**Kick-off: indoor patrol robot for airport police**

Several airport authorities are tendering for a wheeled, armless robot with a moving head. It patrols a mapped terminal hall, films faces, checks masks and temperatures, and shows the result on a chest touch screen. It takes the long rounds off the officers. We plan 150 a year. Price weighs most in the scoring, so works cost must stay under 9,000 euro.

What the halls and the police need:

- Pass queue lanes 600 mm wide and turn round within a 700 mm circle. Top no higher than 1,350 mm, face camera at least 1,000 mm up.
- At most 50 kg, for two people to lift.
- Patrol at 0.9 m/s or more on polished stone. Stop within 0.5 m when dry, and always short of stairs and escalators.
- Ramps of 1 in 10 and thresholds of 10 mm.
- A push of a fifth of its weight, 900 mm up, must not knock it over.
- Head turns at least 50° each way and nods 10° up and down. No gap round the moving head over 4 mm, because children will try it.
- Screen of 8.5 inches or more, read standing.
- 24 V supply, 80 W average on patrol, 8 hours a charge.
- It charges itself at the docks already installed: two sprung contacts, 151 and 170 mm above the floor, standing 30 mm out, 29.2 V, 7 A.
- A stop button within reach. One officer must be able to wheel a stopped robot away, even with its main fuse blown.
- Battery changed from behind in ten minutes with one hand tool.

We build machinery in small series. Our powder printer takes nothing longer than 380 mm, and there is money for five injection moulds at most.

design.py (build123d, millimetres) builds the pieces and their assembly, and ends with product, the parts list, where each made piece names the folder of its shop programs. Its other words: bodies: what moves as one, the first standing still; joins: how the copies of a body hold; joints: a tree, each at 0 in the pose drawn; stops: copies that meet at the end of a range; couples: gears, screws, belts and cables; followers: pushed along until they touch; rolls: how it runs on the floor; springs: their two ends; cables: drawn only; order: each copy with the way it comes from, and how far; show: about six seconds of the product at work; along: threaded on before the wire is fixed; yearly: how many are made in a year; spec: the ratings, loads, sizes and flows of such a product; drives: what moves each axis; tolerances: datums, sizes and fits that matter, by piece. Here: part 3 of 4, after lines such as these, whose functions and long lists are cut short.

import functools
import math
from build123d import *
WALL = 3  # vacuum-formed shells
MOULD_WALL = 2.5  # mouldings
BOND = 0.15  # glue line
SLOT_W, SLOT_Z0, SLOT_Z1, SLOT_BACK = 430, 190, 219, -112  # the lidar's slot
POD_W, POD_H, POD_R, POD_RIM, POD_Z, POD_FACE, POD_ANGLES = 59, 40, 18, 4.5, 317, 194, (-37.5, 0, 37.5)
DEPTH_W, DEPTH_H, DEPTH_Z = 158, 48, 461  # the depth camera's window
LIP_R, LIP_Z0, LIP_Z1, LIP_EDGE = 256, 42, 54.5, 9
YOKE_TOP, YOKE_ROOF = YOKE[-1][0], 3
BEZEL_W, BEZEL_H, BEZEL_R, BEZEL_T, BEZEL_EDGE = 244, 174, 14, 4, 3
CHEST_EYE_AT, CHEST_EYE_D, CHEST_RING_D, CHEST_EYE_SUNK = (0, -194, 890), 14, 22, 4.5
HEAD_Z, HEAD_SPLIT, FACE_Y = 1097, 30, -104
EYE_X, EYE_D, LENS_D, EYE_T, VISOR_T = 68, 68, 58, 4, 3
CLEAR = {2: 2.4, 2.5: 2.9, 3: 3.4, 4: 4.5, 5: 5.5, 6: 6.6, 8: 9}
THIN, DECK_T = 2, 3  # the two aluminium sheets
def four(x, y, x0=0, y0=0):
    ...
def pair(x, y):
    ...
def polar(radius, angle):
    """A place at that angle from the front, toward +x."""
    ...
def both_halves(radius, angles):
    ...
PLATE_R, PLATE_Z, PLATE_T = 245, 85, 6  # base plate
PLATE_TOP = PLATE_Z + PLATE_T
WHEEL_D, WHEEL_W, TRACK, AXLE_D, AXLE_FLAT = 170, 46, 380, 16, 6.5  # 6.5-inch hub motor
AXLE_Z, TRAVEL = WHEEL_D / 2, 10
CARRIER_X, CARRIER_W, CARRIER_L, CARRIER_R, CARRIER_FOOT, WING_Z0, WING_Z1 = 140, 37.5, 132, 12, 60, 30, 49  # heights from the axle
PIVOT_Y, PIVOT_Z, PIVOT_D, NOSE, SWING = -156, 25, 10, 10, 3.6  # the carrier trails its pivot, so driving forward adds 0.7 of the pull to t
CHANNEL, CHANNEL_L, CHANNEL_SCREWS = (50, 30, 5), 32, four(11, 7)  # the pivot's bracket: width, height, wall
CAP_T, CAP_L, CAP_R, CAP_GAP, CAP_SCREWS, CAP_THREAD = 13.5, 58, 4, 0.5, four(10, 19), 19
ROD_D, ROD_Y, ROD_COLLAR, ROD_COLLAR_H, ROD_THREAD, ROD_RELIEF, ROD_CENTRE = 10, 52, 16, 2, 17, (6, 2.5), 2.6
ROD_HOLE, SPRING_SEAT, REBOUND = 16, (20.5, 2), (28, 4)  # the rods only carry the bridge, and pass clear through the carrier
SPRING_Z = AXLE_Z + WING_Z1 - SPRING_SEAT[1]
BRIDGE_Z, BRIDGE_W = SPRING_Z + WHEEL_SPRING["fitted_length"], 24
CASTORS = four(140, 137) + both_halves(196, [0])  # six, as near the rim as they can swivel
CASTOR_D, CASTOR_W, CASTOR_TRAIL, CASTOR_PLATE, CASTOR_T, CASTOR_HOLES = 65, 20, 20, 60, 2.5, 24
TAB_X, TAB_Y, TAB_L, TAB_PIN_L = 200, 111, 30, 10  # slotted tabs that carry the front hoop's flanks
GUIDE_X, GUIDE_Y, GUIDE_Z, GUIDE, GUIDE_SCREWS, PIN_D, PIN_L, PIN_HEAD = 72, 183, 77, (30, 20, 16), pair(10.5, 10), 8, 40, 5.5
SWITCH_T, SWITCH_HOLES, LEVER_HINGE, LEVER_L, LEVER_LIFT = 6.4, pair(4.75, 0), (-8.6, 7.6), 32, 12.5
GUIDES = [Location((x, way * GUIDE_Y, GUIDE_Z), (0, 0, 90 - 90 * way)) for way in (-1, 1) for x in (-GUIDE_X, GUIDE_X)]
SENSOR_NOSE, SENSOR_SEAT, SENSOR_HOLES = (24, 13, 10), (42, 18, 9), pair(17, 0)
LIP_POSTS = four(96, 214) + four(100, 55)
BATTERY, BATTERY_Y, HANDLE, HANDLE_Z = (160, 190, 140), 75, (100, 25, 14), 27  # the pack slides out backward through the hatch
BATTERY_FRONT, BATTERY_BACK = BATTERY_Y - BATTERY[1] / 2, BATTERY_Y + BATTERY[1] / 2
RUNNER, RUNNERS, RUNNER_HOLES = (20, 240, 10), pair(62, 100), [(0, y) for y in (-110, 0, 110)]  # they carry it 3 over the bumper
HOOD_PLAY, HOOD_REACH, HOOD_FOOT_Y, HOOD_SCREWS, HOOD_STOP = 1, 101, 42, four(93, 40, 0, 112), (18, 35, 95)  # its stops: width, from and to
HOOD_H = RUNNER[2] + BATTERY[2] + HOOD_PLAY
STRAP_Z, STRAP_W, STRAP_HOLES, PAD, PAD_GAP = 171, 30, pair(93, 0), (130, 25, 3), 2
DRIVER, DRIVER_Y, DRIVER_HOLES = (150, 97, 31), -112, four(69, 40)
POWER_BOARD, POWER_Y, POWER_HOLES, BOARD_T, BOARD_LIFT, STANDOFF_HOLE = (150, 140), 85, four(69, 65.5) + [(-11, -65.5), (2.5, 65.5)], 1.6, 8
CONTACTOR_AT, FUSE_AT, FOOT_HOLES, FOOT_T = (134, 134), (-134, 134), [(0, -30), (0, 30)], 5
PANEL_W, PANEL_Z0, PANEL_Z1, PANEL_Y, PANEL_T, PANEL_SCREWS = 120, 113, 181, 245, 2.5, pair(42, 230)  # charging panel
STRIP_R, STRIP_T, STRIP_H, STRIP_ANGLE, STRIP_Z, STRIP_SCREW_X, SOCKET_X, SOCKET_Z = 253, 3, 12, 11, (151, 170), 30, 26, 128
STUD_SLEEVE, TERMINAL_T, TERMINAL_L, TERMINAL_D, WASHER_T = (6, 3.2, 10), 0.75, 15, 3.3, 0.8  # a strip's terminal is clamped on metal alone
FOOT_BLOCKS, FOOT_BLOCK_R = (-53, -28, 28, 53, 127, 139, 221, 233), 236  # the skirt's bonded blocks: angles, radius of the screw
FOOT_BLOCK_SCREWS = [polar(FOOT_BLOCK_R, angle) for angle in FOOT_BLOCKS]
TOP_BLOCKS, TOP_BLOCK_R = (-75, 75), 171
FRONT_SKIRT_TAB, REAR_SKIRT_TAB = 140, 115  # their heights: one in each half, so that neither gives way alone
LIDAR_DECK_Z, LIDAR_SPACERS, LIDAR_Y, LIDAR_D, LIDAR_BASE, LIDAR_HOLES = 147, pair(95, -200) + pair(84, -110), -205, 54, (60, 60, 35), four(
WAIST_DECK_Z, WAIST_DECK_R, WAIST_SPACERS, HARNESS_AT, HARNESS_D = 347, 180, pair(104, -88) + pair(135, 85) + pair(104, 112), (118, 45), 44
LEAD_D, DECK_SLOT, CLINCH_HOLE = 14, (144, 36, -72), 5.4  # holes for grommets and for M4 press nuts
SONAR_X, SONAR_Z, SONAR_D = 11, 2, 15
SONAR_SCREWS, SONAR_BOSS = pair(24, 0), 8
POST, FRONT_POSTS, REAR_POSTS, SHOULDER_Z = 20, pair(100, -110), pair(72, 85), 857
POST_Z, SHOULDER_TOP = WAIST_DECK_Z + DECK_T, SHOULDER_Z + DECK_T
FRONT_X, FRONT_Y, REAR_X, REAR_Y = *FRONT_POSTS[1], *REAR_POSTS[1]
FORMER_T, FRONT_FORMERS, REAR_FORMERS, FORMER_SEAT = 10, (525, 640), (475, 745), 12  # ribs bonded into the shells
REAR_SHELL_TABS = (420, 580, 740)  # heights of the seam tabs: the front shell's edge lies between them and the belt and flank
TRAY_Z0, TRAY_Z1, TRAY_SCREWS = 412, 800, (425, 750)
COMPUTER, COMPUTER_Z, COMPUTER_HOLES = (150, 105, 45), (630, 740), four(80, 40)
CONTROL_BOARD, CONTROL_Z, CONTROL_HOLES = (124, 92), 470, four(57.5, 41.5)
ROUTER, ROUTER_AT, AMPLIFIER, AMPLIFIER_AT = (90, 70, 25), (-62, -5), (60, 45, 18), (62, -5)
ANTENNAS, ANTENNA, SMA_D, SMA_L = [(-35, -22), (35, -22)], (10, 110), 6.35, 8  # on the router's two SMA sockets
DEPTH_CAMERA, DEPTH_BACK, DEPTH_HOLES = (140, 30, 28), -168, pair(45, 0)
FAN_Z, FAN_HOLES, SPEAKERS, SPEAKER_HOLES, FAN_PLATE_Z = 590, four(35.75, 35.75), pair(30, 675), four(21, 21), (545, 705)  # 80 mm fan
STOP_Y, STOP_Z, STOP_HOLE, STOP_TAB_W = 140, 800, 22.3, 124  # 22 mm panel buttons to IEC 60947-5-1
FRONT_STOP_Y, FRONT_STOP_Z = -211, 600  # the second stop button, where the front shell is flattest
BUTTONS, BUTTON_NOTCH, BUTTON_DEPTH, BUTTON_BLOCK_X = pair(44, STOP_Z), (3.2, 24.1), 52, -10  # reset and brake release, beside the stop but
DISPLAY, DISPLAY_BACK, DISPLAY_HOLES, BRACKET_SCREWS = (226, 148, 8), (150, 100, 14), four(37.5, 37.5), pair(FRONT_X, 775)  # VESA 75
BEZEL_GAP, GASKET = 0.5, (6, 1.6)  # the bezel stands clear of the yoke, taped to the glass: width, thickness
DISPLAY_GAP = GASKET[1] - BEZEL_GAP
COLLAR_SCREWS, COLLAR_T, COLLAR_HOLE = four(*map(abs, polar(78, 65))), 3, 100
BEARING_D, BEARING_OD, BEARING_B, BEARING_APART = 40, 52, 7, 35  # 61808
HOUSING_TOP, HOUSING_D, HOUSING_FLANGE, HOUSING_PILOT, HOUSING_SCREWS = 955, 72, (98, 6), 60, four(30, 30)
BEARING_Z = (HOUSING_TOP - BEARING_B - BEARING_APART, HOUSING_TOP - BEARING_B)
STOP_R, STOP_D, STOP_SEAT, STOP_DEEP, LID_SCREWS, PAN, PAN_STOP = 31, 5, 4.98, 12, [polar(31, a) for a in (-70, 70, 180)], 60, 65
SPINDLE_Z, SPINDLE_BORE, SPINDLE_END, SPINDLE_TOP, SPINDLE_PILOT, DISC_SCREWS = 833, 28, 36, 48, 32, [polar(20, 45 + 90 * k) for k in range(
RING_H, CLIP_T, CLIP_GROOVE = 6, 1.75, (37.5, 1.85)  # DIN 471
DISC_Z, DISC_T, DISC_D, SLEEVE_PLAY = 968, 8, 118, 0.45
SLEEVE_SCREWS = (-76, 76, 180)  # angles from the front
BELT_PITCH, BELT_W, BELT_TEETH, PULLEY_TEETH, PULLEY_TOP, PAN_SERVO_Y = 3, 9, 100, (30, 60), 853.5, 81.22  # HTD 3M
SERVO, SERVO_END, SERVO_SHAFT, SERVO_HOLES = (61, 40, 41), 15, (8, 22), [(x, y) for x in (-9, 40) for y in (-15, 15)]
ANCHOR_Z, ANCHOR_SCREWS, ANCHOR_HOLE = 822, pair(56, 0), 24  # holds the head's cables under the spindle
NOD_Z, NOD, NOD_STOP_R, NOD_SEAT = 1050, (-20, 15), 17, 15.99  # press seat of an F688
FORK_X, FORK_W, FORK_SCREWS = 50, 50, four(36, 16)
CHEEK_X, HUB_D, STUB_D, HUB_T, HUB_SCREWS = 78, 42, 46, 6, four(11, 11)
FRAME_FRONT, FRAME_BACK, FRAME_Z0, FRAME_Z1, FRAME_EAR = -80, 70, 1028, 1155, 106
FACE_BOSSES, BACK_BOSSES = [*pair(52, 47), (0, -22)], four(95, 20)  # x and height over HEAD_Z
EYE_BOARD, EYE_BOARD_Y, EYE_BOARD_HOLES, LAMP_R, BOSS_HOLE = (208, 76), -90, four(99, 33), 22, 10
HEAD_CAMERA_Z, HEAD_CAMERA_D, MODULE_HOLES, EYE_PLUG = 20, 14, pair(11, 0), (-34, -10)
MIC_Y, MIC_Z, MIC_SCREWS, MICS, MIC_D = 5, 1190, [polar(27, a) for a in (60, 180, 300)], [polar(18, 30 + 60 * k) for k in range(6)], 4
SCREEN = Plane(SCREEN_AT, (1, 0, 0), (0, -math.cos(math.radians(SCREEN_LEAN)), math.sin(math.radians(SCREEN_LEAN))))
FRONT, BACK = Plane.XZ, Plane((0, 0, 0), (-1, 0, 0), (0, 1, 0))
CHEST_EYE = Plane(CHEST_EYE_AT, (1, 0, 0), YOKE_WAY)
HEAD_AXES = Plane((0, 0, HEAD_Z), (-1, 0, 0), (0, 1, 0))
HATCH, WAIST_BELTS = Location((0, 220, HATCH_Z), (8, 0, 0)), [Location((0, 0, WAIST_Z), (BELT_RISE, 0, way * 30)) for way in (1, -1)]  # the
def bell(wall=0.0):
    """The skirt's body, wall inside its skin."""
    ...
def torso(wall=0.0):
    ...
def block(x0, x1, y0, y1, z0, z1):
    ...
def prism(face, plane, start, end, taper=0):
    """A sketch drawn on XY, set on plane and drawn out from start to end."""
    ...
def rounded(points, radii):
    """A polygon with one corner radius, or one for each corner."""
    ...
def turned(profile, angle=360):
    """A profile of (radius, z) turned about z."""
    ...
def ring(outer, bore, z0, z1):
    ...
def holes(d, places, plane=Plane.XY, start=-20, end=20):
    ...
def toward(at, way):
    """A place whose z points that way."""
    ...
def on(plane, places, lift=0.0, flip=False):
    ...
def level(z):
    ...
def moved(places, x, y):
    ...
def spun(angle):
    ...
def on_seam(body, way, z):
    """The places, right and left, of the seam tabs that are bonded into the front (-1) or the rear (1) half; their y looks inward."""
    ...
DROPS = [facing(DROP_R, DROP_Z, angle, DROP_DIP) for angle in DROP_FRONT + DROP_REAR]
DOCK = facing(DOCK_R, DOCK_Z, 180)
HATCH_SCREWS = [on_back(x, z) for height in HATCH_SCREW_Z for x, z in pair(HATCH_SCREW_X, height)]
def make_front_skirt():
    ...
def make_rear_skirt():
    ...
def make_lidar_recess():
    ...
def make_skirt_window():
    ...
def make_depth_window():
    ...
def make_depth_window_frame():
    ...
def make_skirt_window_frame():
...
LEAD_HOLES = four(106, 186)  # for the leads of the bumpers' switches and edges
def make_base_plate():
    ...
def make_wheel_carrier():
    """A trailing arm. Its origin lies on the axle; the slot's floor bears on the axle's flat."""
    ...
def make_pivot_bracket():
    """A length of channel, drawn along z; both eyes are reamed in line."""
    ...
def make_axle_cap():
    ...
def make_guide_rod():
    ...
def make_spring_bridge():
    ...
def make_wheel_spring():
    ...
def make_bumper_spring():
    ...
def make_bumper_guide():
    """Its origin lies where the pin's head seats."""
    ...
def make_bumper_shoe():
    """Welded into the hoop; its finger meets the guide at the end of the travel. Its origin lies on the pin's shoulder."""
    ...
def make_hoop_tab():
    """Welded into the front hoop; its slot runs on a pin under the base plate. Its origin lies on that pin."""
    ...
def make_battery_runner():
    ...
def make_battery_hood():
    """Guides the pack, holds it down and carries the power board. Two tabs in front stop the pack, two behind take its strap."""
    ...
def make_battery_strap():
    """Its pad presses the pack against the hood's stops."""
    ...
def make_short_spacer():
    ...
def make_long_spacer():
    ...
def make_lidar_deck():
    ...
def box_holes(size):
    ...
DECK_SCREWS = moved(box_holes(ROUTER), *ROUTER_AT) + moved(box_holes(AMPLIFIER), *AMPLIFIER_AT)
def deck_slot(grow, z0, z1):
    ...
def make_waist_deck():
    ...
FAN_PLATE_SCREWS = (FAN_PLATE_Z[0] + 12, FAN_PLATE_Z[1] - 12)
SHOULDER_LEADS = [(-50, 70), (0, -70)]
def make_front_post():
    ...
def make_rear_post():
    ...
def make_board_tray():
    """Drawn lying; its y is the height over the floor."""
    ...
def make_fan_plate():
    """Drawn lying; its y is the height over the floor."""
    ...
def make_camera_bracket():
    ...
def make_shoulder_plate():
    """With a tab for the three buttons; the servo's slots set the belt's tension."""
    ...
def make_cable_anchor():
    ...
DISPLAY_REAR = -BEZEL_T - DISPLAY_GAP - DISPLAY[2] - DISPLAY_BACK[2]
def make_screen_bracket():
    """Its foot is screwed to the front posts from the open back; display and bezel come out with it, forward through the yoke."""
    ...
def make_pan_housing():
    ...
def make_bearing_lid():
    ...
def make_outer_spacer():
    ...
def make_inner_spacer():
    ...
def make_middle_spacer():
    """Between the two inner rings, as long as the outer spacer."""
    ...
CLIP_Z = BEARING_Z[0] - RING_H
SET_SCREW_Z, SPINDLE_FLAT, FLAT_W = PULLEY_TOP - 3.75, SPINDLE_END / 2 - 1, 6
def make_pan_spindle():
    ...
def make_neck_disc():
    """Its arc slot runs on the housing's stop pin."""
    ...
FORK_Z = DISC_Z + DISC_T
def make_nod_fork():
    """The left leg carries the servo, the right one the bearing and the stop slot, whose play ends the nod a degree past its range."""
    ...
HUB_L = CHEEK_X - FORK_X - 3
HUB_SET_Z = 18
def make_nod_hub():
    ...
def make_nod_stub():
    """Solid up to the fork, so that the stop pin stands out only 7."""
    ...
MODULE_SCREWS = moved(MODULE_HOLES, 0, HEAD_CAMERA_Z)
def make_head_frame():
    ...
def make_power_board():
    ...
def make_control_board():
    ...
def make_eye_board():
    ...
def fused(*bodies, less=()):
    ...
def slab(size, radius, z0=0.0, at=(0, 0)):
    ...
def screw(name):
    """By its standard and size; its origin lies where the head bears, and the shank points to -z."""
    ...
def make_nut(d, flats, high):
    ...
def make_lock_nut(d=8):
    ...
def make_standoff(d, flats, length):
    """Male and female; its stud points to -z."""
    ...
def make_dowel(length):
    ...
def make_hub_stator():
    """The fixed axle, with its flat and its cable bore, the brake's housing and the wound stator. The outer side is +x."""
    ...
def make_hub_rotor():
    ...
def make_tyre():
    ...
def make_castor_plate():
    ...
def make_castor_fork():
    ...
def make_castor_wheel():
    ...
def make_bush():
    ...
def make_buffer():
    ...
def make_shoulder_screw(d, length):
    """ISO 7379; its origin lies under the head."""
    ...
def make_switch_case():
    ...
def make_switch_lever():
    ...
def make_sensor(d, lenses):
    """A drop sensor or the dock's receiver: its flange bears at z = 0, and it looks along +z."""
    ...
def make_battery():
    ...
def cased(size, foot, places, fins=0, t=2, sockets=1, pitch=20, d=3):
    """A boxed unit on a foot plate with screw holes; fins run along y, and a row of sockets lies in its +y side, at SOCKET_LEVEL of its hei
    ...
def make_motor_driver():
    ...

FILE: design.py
def make_computer():
    return cased(COMPUTER, (COMPUTER[0] + 20, COMPUTER[1]), COMPUTER_HOLES, 12, sockets=7)


def make_box(size, sockets, pitch):
    return cased(size, (size[0] + 20, size[1]), box_holes(size), sockets=sockets, pitch=pitch)


def make_router():
    return fused(make_box(ROUTER, 3, 20), *holes(SMA_D, ANTENNAS, level(ROUTER[2]), 0, SMA_L))


def make_antenna():
    d, long = ANTENNA
    return turned([(0, SMA_L + 0.5), (SMA_D / 2, SMA_L + 0.5), (SMA_D / 2, 0), (d / 2, 0), (d / 2, 30), (d / 2 - 1, long - 2), (d / 2 - 3, long), (0, long)])


def make_switchgear(high):
    """The contactor or the fuse holder: a body on a foot, with two stud terminals."""
    return fused(cased((36, 46, high), (36, 72), FOOT_HOLES, t=FOOT_T, d=4), *holes(6, [(0, -12), (0, 12)], start=high, end=high + 10))


def make_lidar():
    top = SLOT_Z1 - 5 - LIDAR_DECK_Z - DECK_T
    return fused(slab(LIDAR_BASE, 10), turned([(0, 1), (LIDAR_D / 2, 1), (LIDAR_D / 2, top - 3), (LIDAR_D / 2 - 3, top), (0, top)]), less=holes(3, LIDAR_HOLES, start=0, end=7))


def make_sonar():
    """Its flange lies on the pod's bosses, under z = 0; the transducers look along +z."""
    tip = SONAR_BOSS + 3
    return fused(slab((56, 22, 2), 4, -2, (0, 1)), slab((40, 20, 8), 3, -8, (0, 1)),
                 *[Pos(x, SONAR_Z) * turned([(0, -1), (SONAR_D / 2, -1), (SONAR_D / 2, tip), (6, tip), (6, tip - 1), (0, tip - 1)]) for x in (-SONAR_X, SONAR_X)], less=holes(3.2, SONAR_SCREWS))

def make_rocker_switch():
    return fused(turned([(0, 4.5), (8.3, 3), (8.3, 2), (11.5, 1.4), (11.5, 0), (9.95, 0), (9.95, -PANEL_T - 0.05), (10.4, -PANEL_T - 0.05), (9.5, -8), (9.5, -14), (0, -14)]),
                 *[block(-2.4, 2.4, y - 0.4, y + 0.4, -22, -14) for y in (-3.5, 3.5)])


def make_charge_socket():
    return fused(turned([(0, 2), (6.6, 2), (6.6, 11.5), (8, 11.5), (8, 0), (9.5, 0), (9.5, -2.5), (8, -2.5), (8, -7.5), (0, -7.5)]), *holes(2, [polar(3.8, a) for a in (0, 120, 240)], start=-12, end=9))


def make_stop_body():
    return turned([(0, 20), (7, 20), (7, 11), (14.75, 11), (14.75, 0), (11, 0), (11, -13), (9, -13), (9, -22), (0, -22)])


def make_stop_head():
    return turned([(0, 20), (15, 20), (20, 27), (20, 33), (16, 37.5), (0, 39)])


def make_stop_contacts():
    return fused(slab((30, 40, 32), 2, -47), less=holes(18, [(0, 0)], start=-22, end=0))


def make_button_body():
    return fused(turned([(0, 5.2), (11.4, 5.2), (11.4, 11), (12.55, 11), (14.75, 8.8), (14.75, 0), (11, 0), (11, -18), (0, -18)]), block(-1.5, 1.5, 10, 12.2, -1.6, 0))


def make_button_cap():
    return turned([(0, 5.2), (11.25, 5.2), (11.25, 16.2), (10.45, 17), (0, 17)])


def make_button_nut():
    """As it stands on a panel 2 thick."""
    return fused(ring(28, 22.1, -7, -2), less=holes(2, [polar(14, 30 * k) for k in range(12)]))


def make_button_contacts():
    return fused(slab((30, 40, 10), 2, -24), slab((9.6, 38, BUTTON_DEPTH - 24), 1, -BUTTON_DEPTH, (BUTTON_BLOCK_X, 0)), less=holes(22.1, [(0, 0)], start=-18, end=0))


def make_ring_terminal():
    """Its wire leaves along +x."""
    axis = [(0, TERMINAL_D / 2)]
    return fused(ring(5.7, 3.2, 0, TERMINAL_T), block(2, 5.5, -1.4, 1.4, 0, TERMINAL_T), *holes(TERMINAL_D + 1, axis, Plane.YZ, 5, TERMINAL_L), less=holes(TERMINAL_D, axis, Plane.YZ, 9, TERMINAL_L))


def make_fan_frame():
    struts = [block(-2, 2, 0, 39, 22, 25).rotate(Axis.Z, 90 * k) for k in range(4)]
    return fused(fused(slab((80, 80, 25), 4), less=holes(76.4, [(0, 0)], end=30) + holes(4.3, FAN_HOLES, end=30)), *struts, ring(35, 0, 22, 25))


def make_fan_rotor():
    blade = Pos(27, 0, 11) * Solid.make_box(20, 1, 22, Plane((-10, -0.5, -11))).rotate(Axis.X, 45)
    return fused(ring(35, 0, 2, 22), *[blade.rotate(Axis.Z, 360 * k / 7) & ring(74, 0, 0, 25) for k in range(7)])


def make_speaker():
    """It lies behind the plate, at z = 0, and sounds along +z."""
    return fused(slab((52, 52, 2), 5, -2), turned([(0, -1), (23, -1), (14, -12), (16, -12), (16, -22), (0, -22)]),
                 less=holes(CLEAR[3], SPEAKER_HOLES) + [turned([(0, 1), (22, 1), (8, -8), (0, -6)])])


def make_depth_camera():
    return fused(slab(DEPTH_CAMERA, 12), less=holes(3, DEPTH_HOLES, start=0, end=8) + holes(12, [(-48, 0), (-15, 0), (48, 0)], start=DEPTH_CAMERA[2] - 1, end=40))


def make_display():
    """Its glass lies at z = 0."""
    rear = -DISPLAY[2] - DISPLAY_BACK[2]
    return fused(slab(DISPLAY, 3, -DISPLAY[2]), slab(DISPLAY_BACK, 5, rear), less=holes(4, DISPLAY_HOLES, start=rear, end=rear + 8))


def make_thermal_camera():
    return fused(turned([(0, -0.2), (4, -0.6), (5, 0.6), (CHEST_EYE_D / 2, 0.6), (CHEST_EYE_D / 2, -7), (0, -7)]), slab((18, 18, 9), 2, -16))


def make_head_camera():
    """A camera behind the head frame's web, at z = 0; its lens barrel reaches the visor."""
    return fused(slab((30, 22, 14), 2, -14), ring(HEAD_CAMERA_D, 0, -1, FRAME_FRONT + THIN - FACE_Y - 1), less=holes(2.5, MODULE_HOLES, start=-6, end=0))


def make_mic_array():
    return fused(ring(66, 0, -BOARD_T, 0), *holes(MIC_D, MICS, start=-1, end=1.2), slab((14, 14, 2.5), 1, -4), less=holes(3.2, MIC_SCREWS))


def make_servo_case():
    """Its output face lies at z = 0, and its shaft points along +z."""
    return fused(slab(SERVO, 3, -SERVO[2], (SERVO[0] / 2 - SERVO_END, 0)), less=holes(3, SERVO_HOLES, start=-8, end=0) + holes(SERVO_SHAFT[0] + 0.1, [(0, 0)], start=-12, end=0))


def make_servo_shaft():
    d, long = SERVO_SHAFT
    return fused(ring(d, 0, -12, long), less=[block(d / 2 - 0.5, d, -d, d, 4, long + 1)])


def pitch_radius(teeth):
    return teeth * BELT_PITCH / (2 * math.pi)


BELT_R2, BELT_R1 = map(pitch_radius, PULLEY_TEETH)
BELT_LEAN = math.asin((BELT_R1 - BELT_R2) / PAN_SERVO_Y)
BELT_RUN = PAN_SERVO_Y * math.cos(BELT_LEAN)
BELT_Z = PULLEY_TOP - 13.85


def on_belt(s, h):
    """The point s along the belt, clockwise from the top of the large pulley, and h outside its pitch line."""
    a, wrap = BELT_LEAN, BELT_R2 * (math.pi - 2 * BELT_LEAN)
    if s < BELT_RUN:
        return (BELT_R1 + h) * math.sin(a) + s * math.cos(a), (BELT_R1 + h) * math.cos(a) - s * math.sin(a)
    if (s := s - BELT_RUN) < wrap:
        return PAN_SERVO_Y + (BELT_R2 + h) * math.sin(a + s / BELT_R2), (BELT_R2 + h) * math.cos(a + s / BELT_R2)
    if (s := s - wrap) < BELT_RUN:
        return PAN_SERVO_Y + (BELT_R2 + h) * math.sin(a) - s * math.cos(a), -(BELT_R2 + h) * math.cos(a) - s * math.sin(a)
    turn = a - math.pi / 2 - (s - BELT_RUN) / BELT_R1
    return (BELT_R1 + h) * math.cos(turn), (BELT_R1 + h) * math.sin(turn)


def make_belt():
    teeth = [on_belt((k + 0.5) * BELT_PITCH + u, -0.4 - deep) for k in range(BELT_TEETH) for u, deep in ((-0.9, 0), (-0.5, 1.1), (0.5, 1.1), (0.9, 0))]
    a, b = on_belt(0, 0.8), on_belt(BELT_RUN, 0.8)
    with BuildPart() as belt:
        with BuildSketch():
            with BuildLine():
                Line(a, b)
                ThreePointArc(b, (PAN_SERVO_Y + BELT_R2 + 0.8, 0), (b[0], -b[1]))
                Line((b[0], -b[1]), (a[0], -a[1]))
                ThreePointArc((a[0], -a[1]), (-BELT_R1 - 0.8, 0), a)
            make_face()
            Polygon(*teeth[::-1], align=None, mode=Mode.SUBTRACT)
        extrude(amount=BELT_W / 2, both=True)
    return belt.part


def make_pulley(teeth, bore, hub, tooth):
    """Flanged, its hub on top and its set screw toward -y; a groove lies under that tooth of the belt."""
    r, (x, y) = pitch_radius(teeth) - 0.41, on_belt((tooth + 0.5) * BELT_PITCH, 0)
    first = math.atan2(y, x - (PAN_SERVO_Y if x > PAN_SERVO_Y / 2 else 0))
    rim = [((r - deep) * math.cos(t), (r - deep) * math.sin(t)) for k in range(teeth) for u, deep in ((-1.05, 0), (-0.7, 1.25), (0.7, 1.25), (1.05, 0)) for t in [first + 2 * math.pi * k / teeth + u / r]]
    return fused(prism(rounded(rim, 0), Plane.XY, -5.15, 5.15), ring(2 * r + 4, 0, -6.35, -5.15), ring(2 * r + 4, 0, 5.15, 6.35), ring(hub, 0, 6.35, PULLEY_TOP - BELT_Z),
                 less=holes(bore, [(0, 0)]) + holes(4, [(0, SET_SCREW_Z - BELT_Z)], FRONT, 0, 40))


def make_circlip():
    r = CLIP_GROOVE[0] / 2
    return fused(Pos(0, 1) * ring(2 * r + 6.8, 0, 0, CLIP_T), block(-8, 8, -r - 5, -r + 3, 0, CLIP_T), less=holes(2 * r, [(0, 0)]) + holes(2.5, pair(5.3, -r - 2.2)) + [block(-2.8, 2.8, -30, 0, -1, 3)])


def make_grommet(hole, bore, lip, t):
    r, rim = hole / 2, hole / 2 + lip
    return turned([(bore / 2, -2), (rim, -2), (rim, 0), (r, 0), (r, t), (rim, t), (rim, t + 2), (bore / 2, t + 2)])


def make_edge_trim():
    return fused(deck_slot(1.2, -2, 0), deck_slot(0, 0, DECK_T), deck_slot(1.2, DECK_T, DECK_T + 2), less=[deck_slot(-3, -3, 6)])


def make_display_gasket():
    wide, high, (tape, t) = DISPLAY[0] - 4, DISPLAY[1] - 4, GASKET
    return fused(slab((wide, high, t), 1), less=[slab((wide - 2 * tape, high - 2 * tape, t), 1)])


def make_press_nut():
    return turned([(2, -0.9), (CLINCH_HOLE / 2, -0.9), (CLINCH_HOLE / 2, 0), (3.95, 0), (3.95, 2), (2, 2)])


def make_snap_grommet():
    r = LEAD_D / 2 - 0.05
    return turned([(r - 1.2, -2.5), (r - 0.4, -2.5), (r + 0.45, -0.05), (r, -0.05), (r, PLATE_T), (r + 1.3, PLATE_T), (r + 1.3, PLATE_T + 1.5), (r - 1.2, PLATE_T + 1.5)])


def make_flanged_outer_ring():
    return turned([(5.9, 0), (9, 0), (9, 1.1), (8, 1.1), (8, 5), (5.9, 5)])


# ---------------------------------------------------------------- where the copies stand
HERE = [Location()]
SIDES = [spun(180), spun(0)]  # the robot's right (-x), then its left
WHEELS = [side * Pos(TRACK / 2, 0, AXLE_Z) for side in SIDES]
CARRIERS = [Pos(x, y, AXLE_Z) for x, y in pair(CARRIER_X, 0)]
PIVOT_PINS = [toward((x + math.copysign(CHANNEL[0] / 2, x), y, AXLE_Z + PIVOT_Z), (x, 0, 0)) for x, y in PIVOTS]
UNDER, DECK, LIDAR_DECK, WAIST_DECK, SHOULDER = (level(z) for z in (PLATE_Z, PLATE_TOP, LIDAR_DECK_Z, WAIST_DECK_Z, SHOULDER_Z))
TRAY, FAN_PLATE, STOP_TAB, FRONT_STOP = BACK.offset(FRONT_Y + POST / 2), BACK.offset(REAR_Y + POST / 2), BACK.offset(STOP_Y), FRONT.offset(-FRONT_STOP_Y)
HOOD_TOP, STRAP = level(PLATE_TOP + HOOD_H + THIN), BACK.offset(BATTERY_BACK + PAD_GAP)
FACE = Plane((0, FACE_Y - BOND, HEAD_Z), (1, 0, 0), (0, -1, 0))
WEB = FACE.offset(FACE_Y - BOND - FRAME_FRONT - THIN)
EYES = FACE.offset(FACE_Y - BOND - EYE_BOARD_Y)
BELT_AT = Location((0, 0, BELT_Z), (0, 0, 90))
SERVOS = [Location((0, PAN_SERVO_Y, SHOULDER_TOP), (180, 0, 0)), Location(Plane((FORK_X - DECK_T, 0, NOD_Z), (0, 0, 1), (1, 0, 0)))]
HUB_AT, STUB_AT = (Location(Plane((way * CHEEK_X, 0, NOD_Z), (0, 0, 1), (-way, 0, 0))) for way in (1, -1))
POD_TURNS = [spun(a) for a in (*POD_ANGLES, 180)]  # the last, over the hatch
PODS = [turn * Location(FRONT) * Pos(0, POD_Z, POD_FACE - 2 - SONAR_BOSS) for turn in POD_TURNS]
ORIGIN = [(0, 0)]
up, down = (lambda plane, places, lift=0: on(plane, places, lift)), (lambda plane, places, lift=0: on(plane, places, lift, True))
inside = lambda outer, inner: [a * b for a in outer for b in inner]
turns = lambda angles: [spun(a + half) for half in (0, 180) for a in angles]
across = lambda x, heights: [p for z in heights for p in pair(x, z)]

AT = {
    # base
    "Base plate": up(UNDER, ORIGIN), "Base grommet": up(UNDER, LEAD_HOLES),
    "Castor plate": up(UNDER, CASTORS), "Castor fork": up(UNDER, CASTORS), "Castor wheel": up(UNDER, CASTORS), "Castor screw": down(UNDER, CASTOR_SCREWS, -CASTOR_T),
    "Guide rod": up(DECK, RODS), "Rod foot nut": down(UNDER, RODS), "Rod top nut": up(level(BRIDGE_Z), RODS, PLATE_T), "Rebound washer": up(DECK, RODS[1::2]),
    "Wheel spring": up(level(SPRING_Z), RODS), "Spring bridge": up(level(BRIDGE_Z), pair(CARRIER_X, 0)), "Rubber buffer": up(level(BRIDGE_Z), pair(CARRIER_X, 0)),
    "Wheel carrier": CARRIERS, "Axle cap": CARRIERS, "Axle cap screw": inside(CARRIERS, down(Plane.XY, CAP_SCREWS, -CAP_GAP - CAP_T)),
    "Carrier bush": inside(CARRIERS, down(Plane.YZ, [(PIVOT_Y, PIVOT_Z)], -CARRIER_W / 2) + up(Plane.YZ, [(PIVOT_Y, PIVOT_Z)], CARRIER_W / 2)),
    "Pivot bracket": inside(up(DECK, PIVOTS), [Location(FRONT)]), "Pivot bracket screw": up(DECK, PIVOT_SCREWS, CHANNEL[2]), "Pivot pin": PIVOT_PINS, "Pivot nut": inside(PIVOT_PINS, down(Plane.XY, ORIGIN, -CHANNEL[0])),
    "Hub motor stator": WHEELS, "Hub motor rotor": WHEELS, "Tyre": WHEELS,
    "Bumper guide": GUIDES, "Guide screw": inside(GUIDES, down(Plane.XY, GUIDE_SCREWS, -GUIDE[2] / 2)),
    "Bumper pin": inside(GUIDES, up(FRONT, ORIGIN)), "Bumper spring": inside(GUIDES, up(BACK, ORIGIN, GUIDE[1])),
    "Bumper shoe": [guide * Pos(0, PIN_L, 0) * flip for guide, flip in zip(GUIDES, INBOARD)],
    "Bumper switch": SWITCHES, "Switch lever": SWITCHES, "Switch screw": down(UNDER, plan(SWITCHES, SWITCH_HOLES), -SWITCH_T),
    "Hoop tab": TABS, "Tab pin": down(UNDER, four(TAB_X, TAB_Y), -TAB_PIN_L),
    "Lip standoff": down(UNDER, LIP_POSTS), "Lip screw": down(level(LIP_Z0), LIP_POSTS),
    "Battery runner": up(DECK, RUNNERS), "Runner screw": up(DECK, RUNNER_SCREWS, RUNNER[2]), "Battery": up(DECK, [(0, BATTERY_Y)], RUNNER[2]),
    "Battery hood": up(DECK, ORIGIN), "Hood screw": up(DECK, HOOD_SCREWS, THIN), "Hood standoff": up(HOOD_TOP, moved(POWER_HOLES, 0, POWER_Y), -THIN),
    "Battery strap": up(STRAP, [(0, STRAP_Z)]), "Battery pad": down(STRAP, [(0, STRAP_Z)]),
    "Strap screw": up(STRAP, moved(STRAP_HOLES, 0, STRAP_Z), DECK_T), "Strap nut": down(STRAP, moved(STRAP_HOLES, 0, STRAP_Z), -THIN),
    "Motor driver": up(DECK, [(0, DRIVER_Y)]), "Contactor": up(DECK, [CONTACTOR_AT]), "Main fuse": up(DECK, [FUSE_AT]),
    "Base unit screw, thread lock": up(DECK, UNIT_SCREWS[:4], 3) + up(DECK, UNIT_SCREWS[4:8], FOOT_T) + up(DECK, PANEL_SCREWS, 4),
    "Power board": up(HOOD_TOP, [(0, POWER_Y)], BOARD_LIFT), "Board standoff": up(TRAY, moved(CONTROL_HOLES, 0, CONTROL_Z), DECK_T),
    "Board screw": up(HOOD_TOP, moved(POWER_HOLES, 0, POWER_Y), BOARD_LIFT + BOARD_T) + up(TRAY, moved(CONTROL_HOLES, 0, CONTROL_Z), DECK_T + BOARD_LIFT + BOARD_T),
    "Contact strip": [Pos(0, 0, z) for z in STRIP_Z], "Strip screw": up(BACK, across(STRIP_SCREW_X, STRIP_Z), STRIP_FACE),
    "Strip washer": down(BACK, across(STRIP_SCREW_X, STRIP_Z), PANEL_Y), "Strip nut": down(BACK, across(STRIP_SCREW_X, STRIP_Z), PANEL_Y - WASHER_T),
    "Terminal screw": up(BACK, STUDS, STUD_FACE), "Terminal sleeve": up(BACK, STUDS, TERMINAL_Y), "Ring terminal": [place * spun(a) for place, a in zip(down(BACK, STUDS, TERMINAL_Y), (90, -90))],
    "Terminal washer": down(BACK, STUDS, TERMINAL_Y - TERMINAL_T), "Terminal nut": down(BACK, STUDS, TERMINAL_Y - TERMINAL_T - WASHER_T),
    "Main switch": up(BACK, [(SOCKET_X, SOCKET_Z)], PANEL_Y + PANEL_T), "Charging socket": up(BACK, [(-SOCKET_X, SOCKET_Z)], PANEL_Y), "Socket nut": up(BACK, [(-SOCKET_X, SOCKET_Z)], PANEL_Y + PANEL_T),
    "Short spacer": up(DECK, LIDAR_SPACERS), "Long spacer": up(DECK, WAIST_SPACERS), "Spacer foot screw": down(UNDER, LIDAR_SPACERS + WAIST_SPACERS),
    "Deck screw": up(LIDAR_DECK, LIDAR_SPACERS, DECK_T) + up(WAIST_DECK, WAIST_SPACERS, DECK_T),
    "Lidar deck": up(LIDAR_DECK, ORIGIN), "Lidar": up(LIDAR_DECK, [(0, LIDAR_Y)], DECK_T), "Lidar screw": down(LIDAR_DECK, moved(LIDAR_HOLES, 0, LIDAR_Y)),
    "Waist deck": up(WAIST_DECK, ORIGIN), "Harness grommet": up(WAIST_DECK, [HARNESS_AT]), "Edge trim": up(WAIST_DECK, ORIGIN),
    # skirt
    "Sonar pod": POD_TURNS, "Ultrasonic sensor": PODS, "Sonar screw": inside(PODS, down(Plane.XY, SONAR_SCREWS, -2)),
    "Foot block": [spun(a) for a in FOOT_BLOCKS], "Top block": turns(TOP_BLOCKS),
    "Seam tab": on_seam(bell, -1, FRONT_SKIRT_TAB) + on_seam(bell, 1, REAR_SKIRT_TAB) + [place for z in REAR_SHELL_TABS for place in on_seam(torso, 1, z)],
    "Drop sensor": DROPS, "Dock receiver": [DOCK], "Drop sensor screw": inside([*DROPS, DOCK], down(Plane.XY, SENSOR_HOLES, -2)),
    "Left belt": WAIST_BELTS[:1], "Right belt": WAIST_BELTS[1:], "Hatch": [HATCH], "Hatch screw": HATCH_SCREWS, "Hatch insert": inside(HATCH_SCREWS, up(Plane.XY, ORIGIN, -WALL - 2 * BOND)),
    "Shell insert": down(DECK, FOOT_BLOCK_SCREWS) + up(WAIST_DECK, both_halves(TOP_BLOCK_R, TOP_BLOCKS)) + up(BACK, across(FRONT_X, FRONT_FORMERS), FRONT_Y - POST / 2),
    "Skirt screw": down(UNDER, FOOT_BLOCK_SCREWS) + up(WAIST_DECK, both_halves(TOP_BLOCK_R, TOP_BLOCKS), DECK_T),
    # torso
    "Front post": up(level(POST_Z), FRONT_POSTS), "Rear post": up(level(POST_Z), REAR_POSTS),
    "Post screw": down(WAIST_DECK, FRONT_POSTS + REAR_POSTS) + up(SHOULDER, FRONT_POSTS + REAR_POSTS, DECK_T),
    "Router": up(WAIST_DECK, [ROUTER_AT], DECK_T), "Amplifier": up(WAIST_DECK, [AMPLIFIER_AT], DECK_T), "Antenna": up(WAIST_DECK, moved(ANTENNAS, *ROUTER_AT), DECK_T + ROUTER[2]),
    "Board tray": up(TRAY, ORIGIN), "Computer": [place * spun(a) for place, a in zip(up(TRAY, [(0, z) for z in COMPUTER_Z], DECK_T), (180, 0))], "Control board": up(TRAY, [(0, CONTROL_Z)], DECK_T + BOARD_LIFT),
    "Torso unit screw": up(WAIST_DECK, DECK_SCREWS, DECK_T + 2) + up(TRAY, [p for z in COMPUTER_Z for p in moved(COMPUTER_HOLES, 0, z)], DECK_T + 2),
    "Tray screw": up(TRAY, across(FRONT_X, TRAY_SCREWS), DECK_T), "Fan plate screw": up(FAN_PLATE, across(REAR_X, FAN_PLATE_SCREWS), DECK_T),
    "Fan plate": up(FAN_PLATE, ORIGIN), "Fan frame": up(FAN_PLATE, [(0, FAN_Z)], DECK_T), "Fan rotor": up(FAN_PLATE, [(0, FAN_Z)], DECK_T), "Fan screw": up(FAN_PLATE, moved(FAN_HOLES, 0, FAN_Z), DECK_T + 25),
    "Speaker": up(FAN_PLATE, SPEAKERS), "Speaker screw": down(FAN_PLATE, [p for x, z in SPEAKERS for p in moved(SPEAKER_HOLES, x, z)], -2),
    "Camera bracket": [Pos(0, 0, DEPTH_Z)], "Camera bracket screw": up(FRONT, pair(FRONT_X, DEPTH_Z), POST / 2 + THIN - FRONT_Y),
    "Depth camera": up(FRONT, [(0, DEPTH_Z)], -DEPTH_BACK), "Depth camera screw": down(FRONT, moved(DEPTH_HOLES, 0, DEPTH_Z), -DEPTH_BACK - THIN),
    "Lower front former": [Pos(0, 0, FRONT_FORMERS[0])], "Upper front former": [Pos(0, 0, FRONT_FORMERS[1])], "Front shell screw": up(TRAY, across(FRONT_X, FRONT_FORMERS), DECK_T),
    "Lower rear former": [Pos(0, 0, REAR_FORMERS[0])], "Upper rear former": [Pos(0, 0, REAR_FORMERS[1])], "Rear shell screw": up(FAN_PLATE, across(REAR_X, REAR_FORMERS), FORMER_SEAT),
    "Shoulder plate": up(SHOULDER, ORIGIN), "Shoulder grommet": up(SHOULDER, SHOULDER_LEADS), "Collar standoff": up(SHOULDER, COLLAR_SCREWS, DECK_T),
    **{name: up(STOP_TAB, [(0, STOP_Z)]) + up(FRONT_STOP, [(0, FRONT_STOP_Z)]) for name in ("Emergency stop body", "Emergency stop head", "Emergency stop contacts")},
    "Emergency stop nut": down(STOP_TAB, [(0, STOP_Z)], -DECK_T) + down(FRONT_STOP, [(0, FRONT_STOP_Z)], -WALL - 0.1),  # the shell curves by 0.1 under the front one
    "Push button body": up(STOP_TAB, BUTTONS), "Push button contacts": up(STOP_TAB, BUTTONS), "Push button nut": up(STOP_TAB, BUTTONS, 2 - DECK_T),
    "Reset button": up(STOP_TAB, BUTTONS[:1]), "Brake release button": up(STOP_TAB, BUTTONS[1:]),
    **{name: up(SCREEN, ORIGIN, -BEZEL_T - DISPLAY_GAP) for name in ("Display", "Display gasket")}, "Display screw": down(SCREEN, DISPLAY_HOLES, DISPLAY_REAR - DECK_T),
    "Screen bracket screw": up(TRAY, BRACKET_SCREWS, DECK_T), "Screen bracket nut": down(TRAY, BRACKET_SCREWS, -POST - DECK_T),
    "Bezel": up(SCREEN, ORIGIN, BEZEL_GAP - BEZEL_T), "Thermal camera": up(CHEST_EYE, ORIGIN, -CHEST_EYE_SUNK),
    "Collar": [Pos(0, 0, YOKE_TOP)], "Collar screw": up(level(YOKE_TOP), COLLAR_SCREWS, COLLAR_T),
    # pan
    "Shoulder nut": down(SHOULDER, HOUSING_SCREWS), "Anchor standoff": down(SHOULDER, ANCHOR_SCREWS), "Anchor screw": down(level(ANCHOR_Z), ANCHOR_SCREWS, -THIN),
    "Cable anchor": [Pos(0, 0, ANCHOR_Z - THIN)], "Anchor grommet": [Pos(0, 0, ANCHOR_Z - THIN)],
    "Pan housing": [Pos(0, 0, SHOULDER_TOP)], "Housing screw": up(level(SHOULDER_TOP), HOUSING_SCREWS, HOUSING_FLANGE[1]),
    "Pan bearing outer ring": [Pos(0, 0, z) for z in BEARING_Z], "Pan bearing inner ring": [Pos(0, 0, z) for z in BEARING_Z],
    **{name: [Pos(0, 0, BEARING_Z[0] + BEARING_B)] for name in ("Outer spacer", "Middle spacer")}, "Inner spacer": [Pos(0, 0, CLIP_Z)], "Circlip": [Pos(0, 0, CLIP_Z - CLIP_T)],
    "Bearing lid": [Pos(0, 0, HOUSING_TOP)], "Lid screw": up(level(HOUSING_TOP), LID_SCREWS, DECK_T), "Pan stop pin": [Pos(0, -STOP_R, HOUSING_TOP - STOP_DEEP)],
    "Pan spindle": [Pos(0, 0, SPINDLE_Z)], "Servo case": SERVOS, "Servo shaft": SERVOS, "Servo screw": inside(SERVOS, up(Plane.XY, SERVO_HOLES, DECK_T)),
    "Timing belt": [BELT_AT], "Spindle pulley": [BELT_AT], "Servo pulley": [BELT_AT * Pos(PAN_SERVO_Y, 0, 0)],
    "Set screw": up(Plane.YZ, [(0, SET_SCREW_Z)], SPINDLE_FLAT + 6) + up(Plane.YZ, [(PAN_SERVO_Y, SET_SCREW_Z)], SERVO_SHAFT[0] / 2 + 5.5) + up(level(NOD_Z), [(CHEEK_X - HUB_SET_Z, 0)], SERVO_SHAFT[0] / 2 + 5.5),
    "Neck disc": [Pos(0, 0, DISC_Z)], "Disc screw": up(level(DISC_Z), DISC_SCREWS, DISC_T),
    "Sleeve screw": [spun(a) * up(FRONT, [(0, SLEEVE_SCREW_Z)], SLEEVE_SEAT)[0] for a in SLEEVE_SCREWS],
    # nod and head
    "Nod fork": [Pos(0, 0, FORK_Z)], "Fork screw, thread lock": up(level(FORK_Z), FORK_SCREWS, DECK_T),
    "Nod hub": [HUB_AT], "Nod stub": [STUB_AT], "Nod stop pin": [STUB_AT * Pos(NOD_STOP_R, 0, 0)],
    "Nod bearing outer ring": [STUB_AT * Pos(0, 0, HUB_L + 1.9)], "Nod bearing inner ring": [STUB_AT * Pos(0, 0, HUB_L + 1.9)],
    "Hub screw, thread lock": inside([HUB_AT, STUB_AT], down(Plane.XY, HUB_SCREWS, -THIN)),
    "Frame nut": down(HEAD_AXES, BACK_BOSSES, FRAME_BACK - THIN), "Rear head screw": up(HEAD_AXES, BACK_BOSSES, FRAME_BACK + MOULD_WALL), "Front head screw": down(WEB, FACE_BOSSES),
    "Head camera": up(WEB, [(0, HEAD_CAMERA_Z)]), "Module screw": up(WEB, MODULE_SCREWS, THIN),
    "Eye board": up(EYES, ORIGIN), "Head board screw": down(EYES, EYE_BOARD_HOLES) + down(level(MIC_Z), moved(MIC_SCREWS, 0, MIC_Y), -BOARD_T),
    **{name: [Pos(0, MIC_Y, MIC_Z)] for name in ("Microphone array", "Microphone gasket")},
    "Visor window": up(FACE, ORIGIN), "Visor rim": up(FACE, ORIGIN), "Eye ring": up(FACE, pair(EYE_X, 0)), "Eye lens": up(FACE, pair(EYE_X, 0), 0.5),
}
# Set screws, bumper pins and all screws that end in metal get medium thread lock, but for those that touch ABS or acrylic, which it cracks.
# The axle cap screws are tightened crosswise to 6 N m and no more, since they draw the cap across a gap onto a hollow axle.
SCREWS = {
    "ISO7380 M6x8": ["Castor screw"], "ISO4762 M8x30": ["Axle cap screw"], "ISO4762 M6x16": ["Spacer foot screw", "Deck screw", "Post screw"], "ISO7380 M5x10": ["Pivot bracket screw"],
    "ISO7380 M4x8": ["Hub screw, thread lock", "Display screw", "Hood screw"], "ISO7380 M4x12": ["Skirt screw", "Housing screw"],
    "ISO7380 M4x10": ["Base unit screw, thread lock", "Lip screw", "Tray screw", "Fan plate screw", "Camera bracket screw", "Hatch screw", "Fork screw, thread lock", "Rear head screw", "Strap screw"],
    "ISO4762 M4x20": ["Guide screw", "Rear shell screw"], "ISO4762 M4x30": ["Front shell screw", "Screen bracket screw"], "ISO4762 M3x30": ["Fan screw"], "ISO4026 M4x6": ["Set screw"],
    "ISO7380 M3x6": ["Board screw", "Speaker screw", "Torso unit screw", "Anchor screw"], "ISO7380 M3x8": ["Lidar screw", "Depth camera screw", "Sleeve screw"],
    "ISO4762 M3x8": ["Servo screw", "Lid screw"], "ISO4762 M3x14": ["Disc screw"], "ISO10642 M3x14": ["Runner screw", "Collar screw"], "ISO10642 M3x16": ["Strip screw"],
    "ISO7380 M2.5x6": ["Module screw"], "ISO4762 M2x10": ["Switch screw"], "TAPPING 3.9x13": ["Front head screw"], "TAPPING 2.9x9.5": ["Head board screw", "Sonar screw", "Drop sensor screw"],
}
SCREW_OF = {name: size for size, names in SCREWS.items() for name in names}

def copies(name, piece=None):
    """The piece at each of its places; a screw needs only its name."""
    return [place * (screw(SCREW_OF[name]) if piece is None else piece) for place in AT.get(name, HERE)]


def every(*names):
    return [f"{name}-{k + 1}" for name in names for k in range(len(AT.get(name, HERE)))]


def some(name, *numbers):
    return [f"{name}-{k}" for k in numbers]


def span(name, first, last):
    return some(name, *range(first, last + 1))


if __name__ == "__main__":
    assembly = Compound(children=[
        *copies("Base plate", make_base_plate()),  # Base plate
        *copies("Guide rod", make_guide_rod()),  # Guide rod
        *copies("Wheel spring", make_wheel_spring()),  # Wheel spring
        *copies("Spring bridge", make_spring_bridge()),  # Spring bridge
        *copies("Wheel carrier", make_wheel_carrier()),  # Wheel carrier
        *copies("Axle cap", make_axle_cap()),  # Axle cap
        *copies("Pivot bracket", make_pivot_bracket()),  # Pivot bracket
        *copies("Bumper guide", make_bumper_guide()),  # Bumper guide
        *copies("Bumper spring", make_bumper_spring()),  # Bumper spring
        *copies("Bumper shoe", make_bumper_shoe()),  # Bumper shoe
        *copies("Hoop tab", make_hoop_tab()),  # Hoop tab
        *copies("Front hoop", make_front_hoop()),  # Front hoop
        *copies("Rear hoop", make_rear_hoop()),  # Rear hoop
        *copies("Front band", make_front_band()),  # Front band
        *copies("Rear band", make_rear_band()),  # Rear band
        *copies("Lip", make_lip()),  # Lip
        *copies("Battery runner", make_battery_runner()),  # Battery runner
        *copies("Battery hood", make_battery_hood()),  # Battery hood
        *copies("Battery strap", make_battery_strap()),  # Battery strap
        *copies("Power board", make_power_board()),  # Power board
        *copies("Charging panel", make_charging_panel()),  # Charging panel
        *copies("Contact strip", make_contact_strip()),  # Contact strip
        *copies("Short spacer", make_short_spacer()),  # Short spacer
        *copies("Long spacer", make_long_spacer()),  # Long spacer
        *copies("Lidar deck", make_lidar_deck()),  # Lidar deck
        *copies("Waist deck", make_waist_deck()),  # Waist deck
        *copies("Front skirt", make_front_skirt()),  # Front skirt
        *copies("Rear skirt", make_rear_skirt()),  # Rear skirt
        *copies("Lidar recess", make_lidar_recess()),  # Lidar recess
        *copies("Skirt window", make_skirt_window()),  # Skirt window
        *copies("Skirt window frame", make_skirt_window_frame()),  # Skirt window frame
        *copies("Hatch", make_hatch()),  # Hatch
        *copies("Left hatch rail", make_left_hatch_rail()),  # Left hatch rail
        *copies("Right hatch rail", make_right_hatch_rail()),  # Right hatch rail
        *copies("Sonar pod", make_sonar_pod()),  # Sonar pod
        *copies("Foot block", make_foot_block()),  # Foot block
        *copies("Top block", make_top_block()),  # Top block
        *copies("Seam tab", make_seam_tab()),  # Seam tab
        *copies("Front post", make_front_post()),  # Front post
        *copies("Rear post", make_rear_post()),  # Rear post
        *copies("Board tray", make_board_tray()),  # Board tray
        *copies("Control board", make_control_board()),  # Control board
        *copies("Fan plate", make_fan_plate()),  # Fan plate
        *copies("Camera bracket", make_camera_bracket()),  # Camera bracket
        *copies("Shoulder plate", make_shoulder_plate()),  # Shoulder plate
        *copies("Screen bracket", make_screen_bracket()),  # Screen bracket
        *copies("Cable anchor", make_cable_anchor()),  # Cable anchor
        *copies("Front shell", make_front_shell()),  # Front shell
        *copies("Rear shell", make_rear_shell()),  # Rear shell
        *copies("Depth window", make_depth_window()),  # Depth window
        *copies("Depth window frame", make_depth_window_frame()),  # Depth window frame
        *copies("Lower front former", make_lower_front_former()),  # Lower front former
        *copies("Upper front former", make_upper_front_former()),  # Upper front former
        *copies("Lower rear former", make_lower_rear_former()),  # Lower rear former
        *copies("Upper rear former", make_upper_rear_former()),  # Upper rear former
        *copies("Left flank", make_left_flank()),  # Left flank
        *copies("Right flank", make_right_flank()),  # Right flank
        *copies("Left belt", make_left_belt()),  # Left belt
        *copies("Right belt", make_right_belt()),  # Right belt
        *copies("Yoke", make_yoke()),  # Yoke
        *copies("Camera ring", make_camera_ring()),  # Camera ring
        *copies("Bezel", make_bezel()),  # Bezel
        *copies("Collar", make_collar()),  # Collar
        *copies("Pan housing", make_pan_housing()),  # Pan housing
        *copies("Outer spacer", make_outer_spacer()),  # Outer spacer
        *copies("Middle spacer", make_middle_spacer()),  # Middle spacer
        *copies("Inner spacer", make_inner_spacer()),  # Inner spacer
        *copies("Bearing lid", make_bearing_lid()),  # Bearing lid
        *copies("Pan spindle", make_pan_spindle()),  # Pan spindle
        *copies("Neck disc", make_neck_disc()),  # Neck disc
        *copies("Neck sleeve", make_neck_sleeve()),  # Neck sleeve
        *copies("Nod fork", make_nod_fork()),  # Nod fork
        *copies("Nod hub", make_nod_hub()),  # Nod hub
        *copies("Nod stub", make_nod_stub()),  # Nod stub
        *copies("Head frame", make_head_frame()),  # Head frame
        *copies("Front head shell", make_front_head_shell()),  # Front head shell
        *copies("Rear head shell", make_rear_head_shell()),  # Rear head shell
        *copies("Left ear", make_left_ear()),  # Left ear
        *copies("Right ear", make_right_ear()),  # Right ear
        *copies("Crown", make_crown()),  # Crown
        *copies("Microphone gasket", make_microphone_gasket()),  # Microphone gasket
        *copies("Eye board", make_eye_board()),  # Eye board
        *copies("Visor window", make_visor_window()),  # Visor window
        *copies("Visor rim", make_visor_rim()),  # Visor rim
        *copies("Eye ring", make_eye_ring()),  # Eye ring
        *copies("Eye lens", make_eye_lens()),  # Eye lens
        *copies("Castor plate", make_castor_plate()),  # Castor plate
        *copies("Castor fork", make_castor_fork()),  # Castor fork
        *copies("Castor wheel", make_castor_wheel()),  # Castor wheel
        *copies("Rod foot nut", make_lock_nut()),  # Rod foot nut
        *copies("Rod top nut", make_lock_nut()),  # Rod top nut
        *copies("Rebound washer", ring(REBOUND[0], ROD_COLLAR - 0.5, 0, REBOUND[1])),  # Rebound washer
        *copies("Pivot pin", make_shoulder_screw(PIVOT_D, CHANNEL[0])),  # Pivot pin
        *copies("Pivot nut", make_lock_nut()),  # Pivot nut
        *copies("Rubber buffer", make_buffer()),  # Rubber buffer
        *copies("Carrier bush", make_bush()),  # Carrier bush
        *copies("Hub motor stator", make_hub_stator()),  # Hub motor stator
        *copies("Hub motor rotor", make_hub_rotor()),  # Hub motor rotor
        *copies("Tyre", make_tyre()),  # Tyre
        *copies("Bumper pin", make_shoulder_screw(PIN_D, PIN_L)),  # Bumper pin
        *copies("Tab pin", make_shoulder_screw(PIN_D, TAB_PIN_L)),  # Tab pin
        *copies("Front switching edge", make_switching_edge("front")),  # Front switching edge
        *copies("Rear switching edge", make_switching_edge("rear")),  # Rear switching edge
        *copies("Bumper switch", make_switch_case()),  # Bumper switch
        *copies("Switch lever", make_switch_lever()),  # Switch lever
        *copies("Drop sensor", make_sensor(9, (-5.5, 5.5))),  # Drop sensor
        *copies("Dock receiver", make_sensor(5, (-7, 0, 7))),  # Dock receiver
        *copies("Lip standoff", make_standoff(4, 7, PLATE_Z - LIP_Z0 - WALL)),  # Lip standoff
        *copies("Battery", make_battery()),  # Battery
        *copies("Motor driver", make_motor_driver()),  # Motor driver
        *copies("Contactor", make_switchgear(44)),  # Contactor
        *copies("Main fuse", make_switchgear(20)),  # Main fuse
        *copies("Board standoff", make_standoff(3, 5, BOARD_LIFT)),  # Board standoff
        *copies("Hood standoff", ring(STANDOFF_HOLE, 3, 0, THIN + BOARD_LIFT)),  # Hood standoff
        *copies("Strap nut", make_press_nut()),  # Strap nut
        *copies("Strip washer", ring(9, 3.2, 0, WASHER_T)),  # Strip washer
        *copies("Strip nut", make_lock_nut(3)),  # Strip nut
        *copies("Terminal screw", screw("ISO10642 M3x20")),  # Terminal screw
        *copies("Terminal sleeve", ring(*STUD_SLEEVE[:2], 0, STUD_SLEEVE[2])),  # Terminal sleeve
        *copies("Ring terminal", make_ring_terminal()),  # Ring terminal
        *copies("Terminal washer", ring(6.2, 3.1, 0, WASHER_T)),  # Terminal washer
        *copies("Terminal nut", make_nut(3, 5.5, 2.4)),  # Terminal nut
        *copies("Main switch", make_rocker_switch()),  # Main switch
        *copies("Charging socket", make_charge_socket()),  # Charging socket
        *copies("Socket nut", make_nut(16, 18, 2)),  # Socket nut
        *copies("Lidar", make_lidar()),  # Lidar
        *copies("Harness grommet", make_grommet(HARNESS_D, HARNESS_D - 8, 2, DECK_T)),  # Harness grommet
        *copies("Base grommet", make_snap_grommet()),  # Base grommet
        *copies("Shoulder grommet", make_grommet(LEAD_D, LEAD_D - 6, 1.2, DECK_T)),  # Shoulder grommet
        *copies("Battery pad", slab(PAD, 1)),  # Battery pad
        *copies("Ultrasonic sensor", make_sonar()),  # Ultrasonic sensor
        *copies("Shell insert", ring(5, 4, -8, 0)),  # Shell insert
        *copies("Hatch insert", ring(5, 4, -8, 0)),  # Hatch insert
        *copies("Router", make_router()),  # Router
        *copies("Antenna", make_antenna()),  # Antenna
        *copies("Amplifier", make_box(AMPLIFIER, 4, 13)),  # Amplifier
        *copies("Computer", make_computer()),  # Computer
        *copies("Fan frame", make_fan_frame()),  # Fan frame
        *copies("Fan rotor", make_fan_rotor()),  # Fan rotor
        *copies("Speaker", make_speaker()),  # Speaker
        *copies("Depth camera", make_depth_camera()),  # Depth camera
        *copies("Collar standoff", make_standoff(3, 5, YOKE_TOP - YOKE_ROOF - SHOULDER_TOP)),  # Collar standoff
        *copies("Emergency stop body", make_stop_body()),  # Emergency stop body
        *copies("Emergency stop head", make_stop_head()),  # Emergency stop head
        *copies("Emergency stop nut", ring(29, 22, 0, 6)),  # Emergency stop nut
        *copies("Emergency stop contacts", make_stop_contacts()),  # Emergency stop contacts
        *copies("Push button body", make_button_body()),  # Push button body
        *copies("Reset button", make_button_cap()),  # Reset button
        *copies("Brake release button", make_button_cap()),  # Brake release button
        *copies("Push button nut", make_button_nut()),  # Push button nut
        *copies("Push button contacts", make_button_contacts()),  # Push button contacts
        *copies("Display", make_display()),  # Display
        *copies("Thermal camera", make_thermal_camera()),  # Thermal camera
        *copies("Pan bearing outer ring", ring(BEARING_OD, 46.1, 0, BEARING_B)),  # Pan bearing outer ring
        *copies("Pan bearing inner ring", ring(46, BEARING_D, 0, BEARING_B)),  # Pan bearing inner ring
        *copies("Circlip", make_circlip()),  # Circlip
        *copies("Pan stop pin", make_dowel(30)),  # Pan stop pin
        *copies("Servo case", make_servo_case()),  # Servo case
        *copies("Servo shaft", make_servo_shaft()),  # Servo shaft
        *copies("Timing belt", make_belt()),  # Timing belt
        *copies("Spindle pulley", make_pulley(PULLEY_TEETH[1], SPINDLE_END, 50, 80)),  # Spindle pulley
        *copies("Servo pulley", make_pulley(PULLEY_TEETH[0], SERVO_SHAFT[0], 20, 32)),  # Servo pulley
        *copies("Nod stop pin", make_dowel(32)),  # Nod stop pin
        *copies("Nod bearing outer ring", make_flanged_outer_ring()),  # Nod bearing outer ring
        *copies("Nod bearing inner ring", ring(11.7, 8, 0, 5)),  # Nod bearing inner ring
        *copies("Frame nut", make_press_nut()),  # Frame nut
        *copies("Shoulder nut", make_press_nut()),  # Shoulder nut
        *copies("Screen bracket nut", make_press_nut()),  # Screen bracket nut
        *copies("Edge trim", make_edge_trim()),  # Edge trim
        *copies("Display gasket", make_display_gasket()),  # Display gasket
        *copies("Anchor standoff", make_standoff(3, 5, SHOULDER_Z - ANCHOR_Z)),  # Anchor standoff
        *copies("Anchor grommet", make_grommet(ANCHOR_HOLE, ANCHOR_HOLE - 7, 1.4, THIN)),  # Anchor grommet
        *copies("Head camera", make_head_camera()),  # Head camera
        *copies("Microphone array", make_mic_array()),  # Microphone array
        *copies("Castor screw"),  # Castor screw
        *copies("Axle cap screw"),  # Axle cap screw
        *copies("Spacer foot screw"),  # Spacer foot screw
        *copies("Deck screw"),  # Deck screw
        *copies("Post screw"),  # Post screw
        *copies("Strap screw"),  # Strap screw
        *copies("Hood screw"),  # Hood screw
        *copies("Runner screw"),  # Runner screw
        *copies("Pivot bracket screw"),  # Pivot bracket screw
        *copies("Hatch screw"),  # Hatch screw
        *copies("Hub screw, thread lock"),  # Hub screw, thread lock
        *copies("Display screw"),  # Display screw
        *copies("Skirt screw"),  # Skirt screw
        *copies("Housing screw"),  # Housing screw
        *copies("Base unit screw, thread lock"),  # Base unit screw, thread lock
        *copies("Lip screw"),  # Lip screw
        *copies("Tray screw"),  # Tray screw
        *copies("Fan plate screw"),  # Fan plate screw
        *copies("Camera bracket screw"),  # Camera bracket screw
        *copies("Screen bracket screw"),  # Screen bracket screw
        *copies("Fork screw, thread lock"),  # Fork screw, thread lock
        *copies("Rear head screw"),  # Rear head screw
        *copies("Guide screw"),  # Guide screw
        *copies("Rear shell screw"),  # Rear shell screw
        *copies("Front shell screw"),  # Front shell screw
        *copies("Fan screw"),  # Fan screw
        *copies("Set screw"),  # Set screw
        *copies("Drop sensor screw"),  # Drop sensor screw
        *copies("Board screw"),  # Board screw
        *copies("Speaker screw"),  # Speaker screw
        *copies("Torso unit screw"),  # Torso unit screw
        *copies("Anchor screw"),  # Anchor screw
        *copies("Lidar screw"),  # Lidar screw
        *copies("Depth camera screw"),  # Depth camera screw
        *copies("Sleeve screw"),  # Sleeve screw
        *copies("Servo screw"),  # Servo screw
        *copies("Lid screw"),  # Lid screw
        *copies("Disc screw"),  # Disc screw
        *copies("Strip screw"),  # Strip screw
        *copies("Collar screw"),  # Collar screw
        *copies("Module screw"),  # Module screw
        *copies("Switch screw"),  # Switch screw
        *copies("Front head screw"),  # Front head screw
        *copies("Head board screw"),  # Head board screw
        *copies("Sonar screw"),  # Sonar screw
    ])

# ---------------------------------------------------------------- the product
MADE = {  # material and finish: pieces
    ("mild steel S235", "black paint"): ["Base plate", "Spring bridge"],
    ("stainless steel 303", "stainless steel"): ["Guide rod"],
    ("spring steel", "zinc steel"): ["Wheel spring", "Bumper spring"],
    ("aluminium 6061-T6", "aluminium"): ["Wheel carrier", "Axle cap", "Pivot bracket", "Short spacer", "Long spacer", "Front post", "Rear post", "Pan housing", "Outer spacer", "Middle spacer", "Inner spacer", "Pan spindle", "Neck disc", "Nod hub", "Nod stub"],
    ("acetal (POM)", "white plastic"): ["Bumper guide", "Battery runner"],
    ("foam", "black foam"): ["Microphone gasket"],
    ("aluminium 5052-H32", "aluminium"): ["Bumper shoe", "Hoop tab", "Front hoop", "Rear hoop", "Battery hood", "Battery strap", "Lidar deck", "Waist deck", "Board tray", "Fan plate", "Camera bracket", "Shoulder plate", "Screen bracket", "Cable anchor", "Bearing lid", "Nod fork", "Head frame"],
    ("rubber EPDM", "black rubber"): ["Front band", "Rear band"],
    ("ABS", "white paint"): ["Lip", "Front skirt", "Rear skirt", "Front shell", "Rear shell", "Collar", "Front head shell", "Rear head shell"],
    ("FR4", "green"): ["Power board", "Control board"],
    ("PA12", "black plastic"): ["Charging panel", "Left hatch rail", "Right hatch rail", "Skirt window frame", "Depth window frame"],
    ("brass C260", "nickel"): ["Contact strip"],
    ("ABS", "white plastic"): ["Lidar recess", "Foot block", "Top block", "Seam tab", "Lower front former", "Upper front former", "Lower rear former", "Upper rear former"],
    ("acrylic", "#101214 plastic"): ["Skirt window", "Depth window"],
    ("PA12", "white paint"): ["Hatch", "Sonar pod", "Left flank", "Right flank", "Left belt", "Right belt", "Neck sleeve", "Left ear", "Right ear", "Crown"],
    ("ABS", "#8f8d8e paint"): ["Yoke"],
    ("acrylic", "#d2d5d8 paint"): ["Bezel"],
    ("FR4", "white"): ["Eye board"],
    ("acrylic", "#39444a plastic"): ["Visor window"],
    ("PA12", "#e4e7ea paint"): ["Visor rim", "Camera ring"],
    ("acrylic", "black plastic"): ["Eye ring"],
    ("acrylic", "#aab4b8 plastic"): ["Eye lens"],
}


def bought(name, material, finish, grams, *threads, **words):
    return {"bought": name, "material": material, "finish": finish, "grams": grams, **({"threads": list(threads)} if threads else {}), **words}
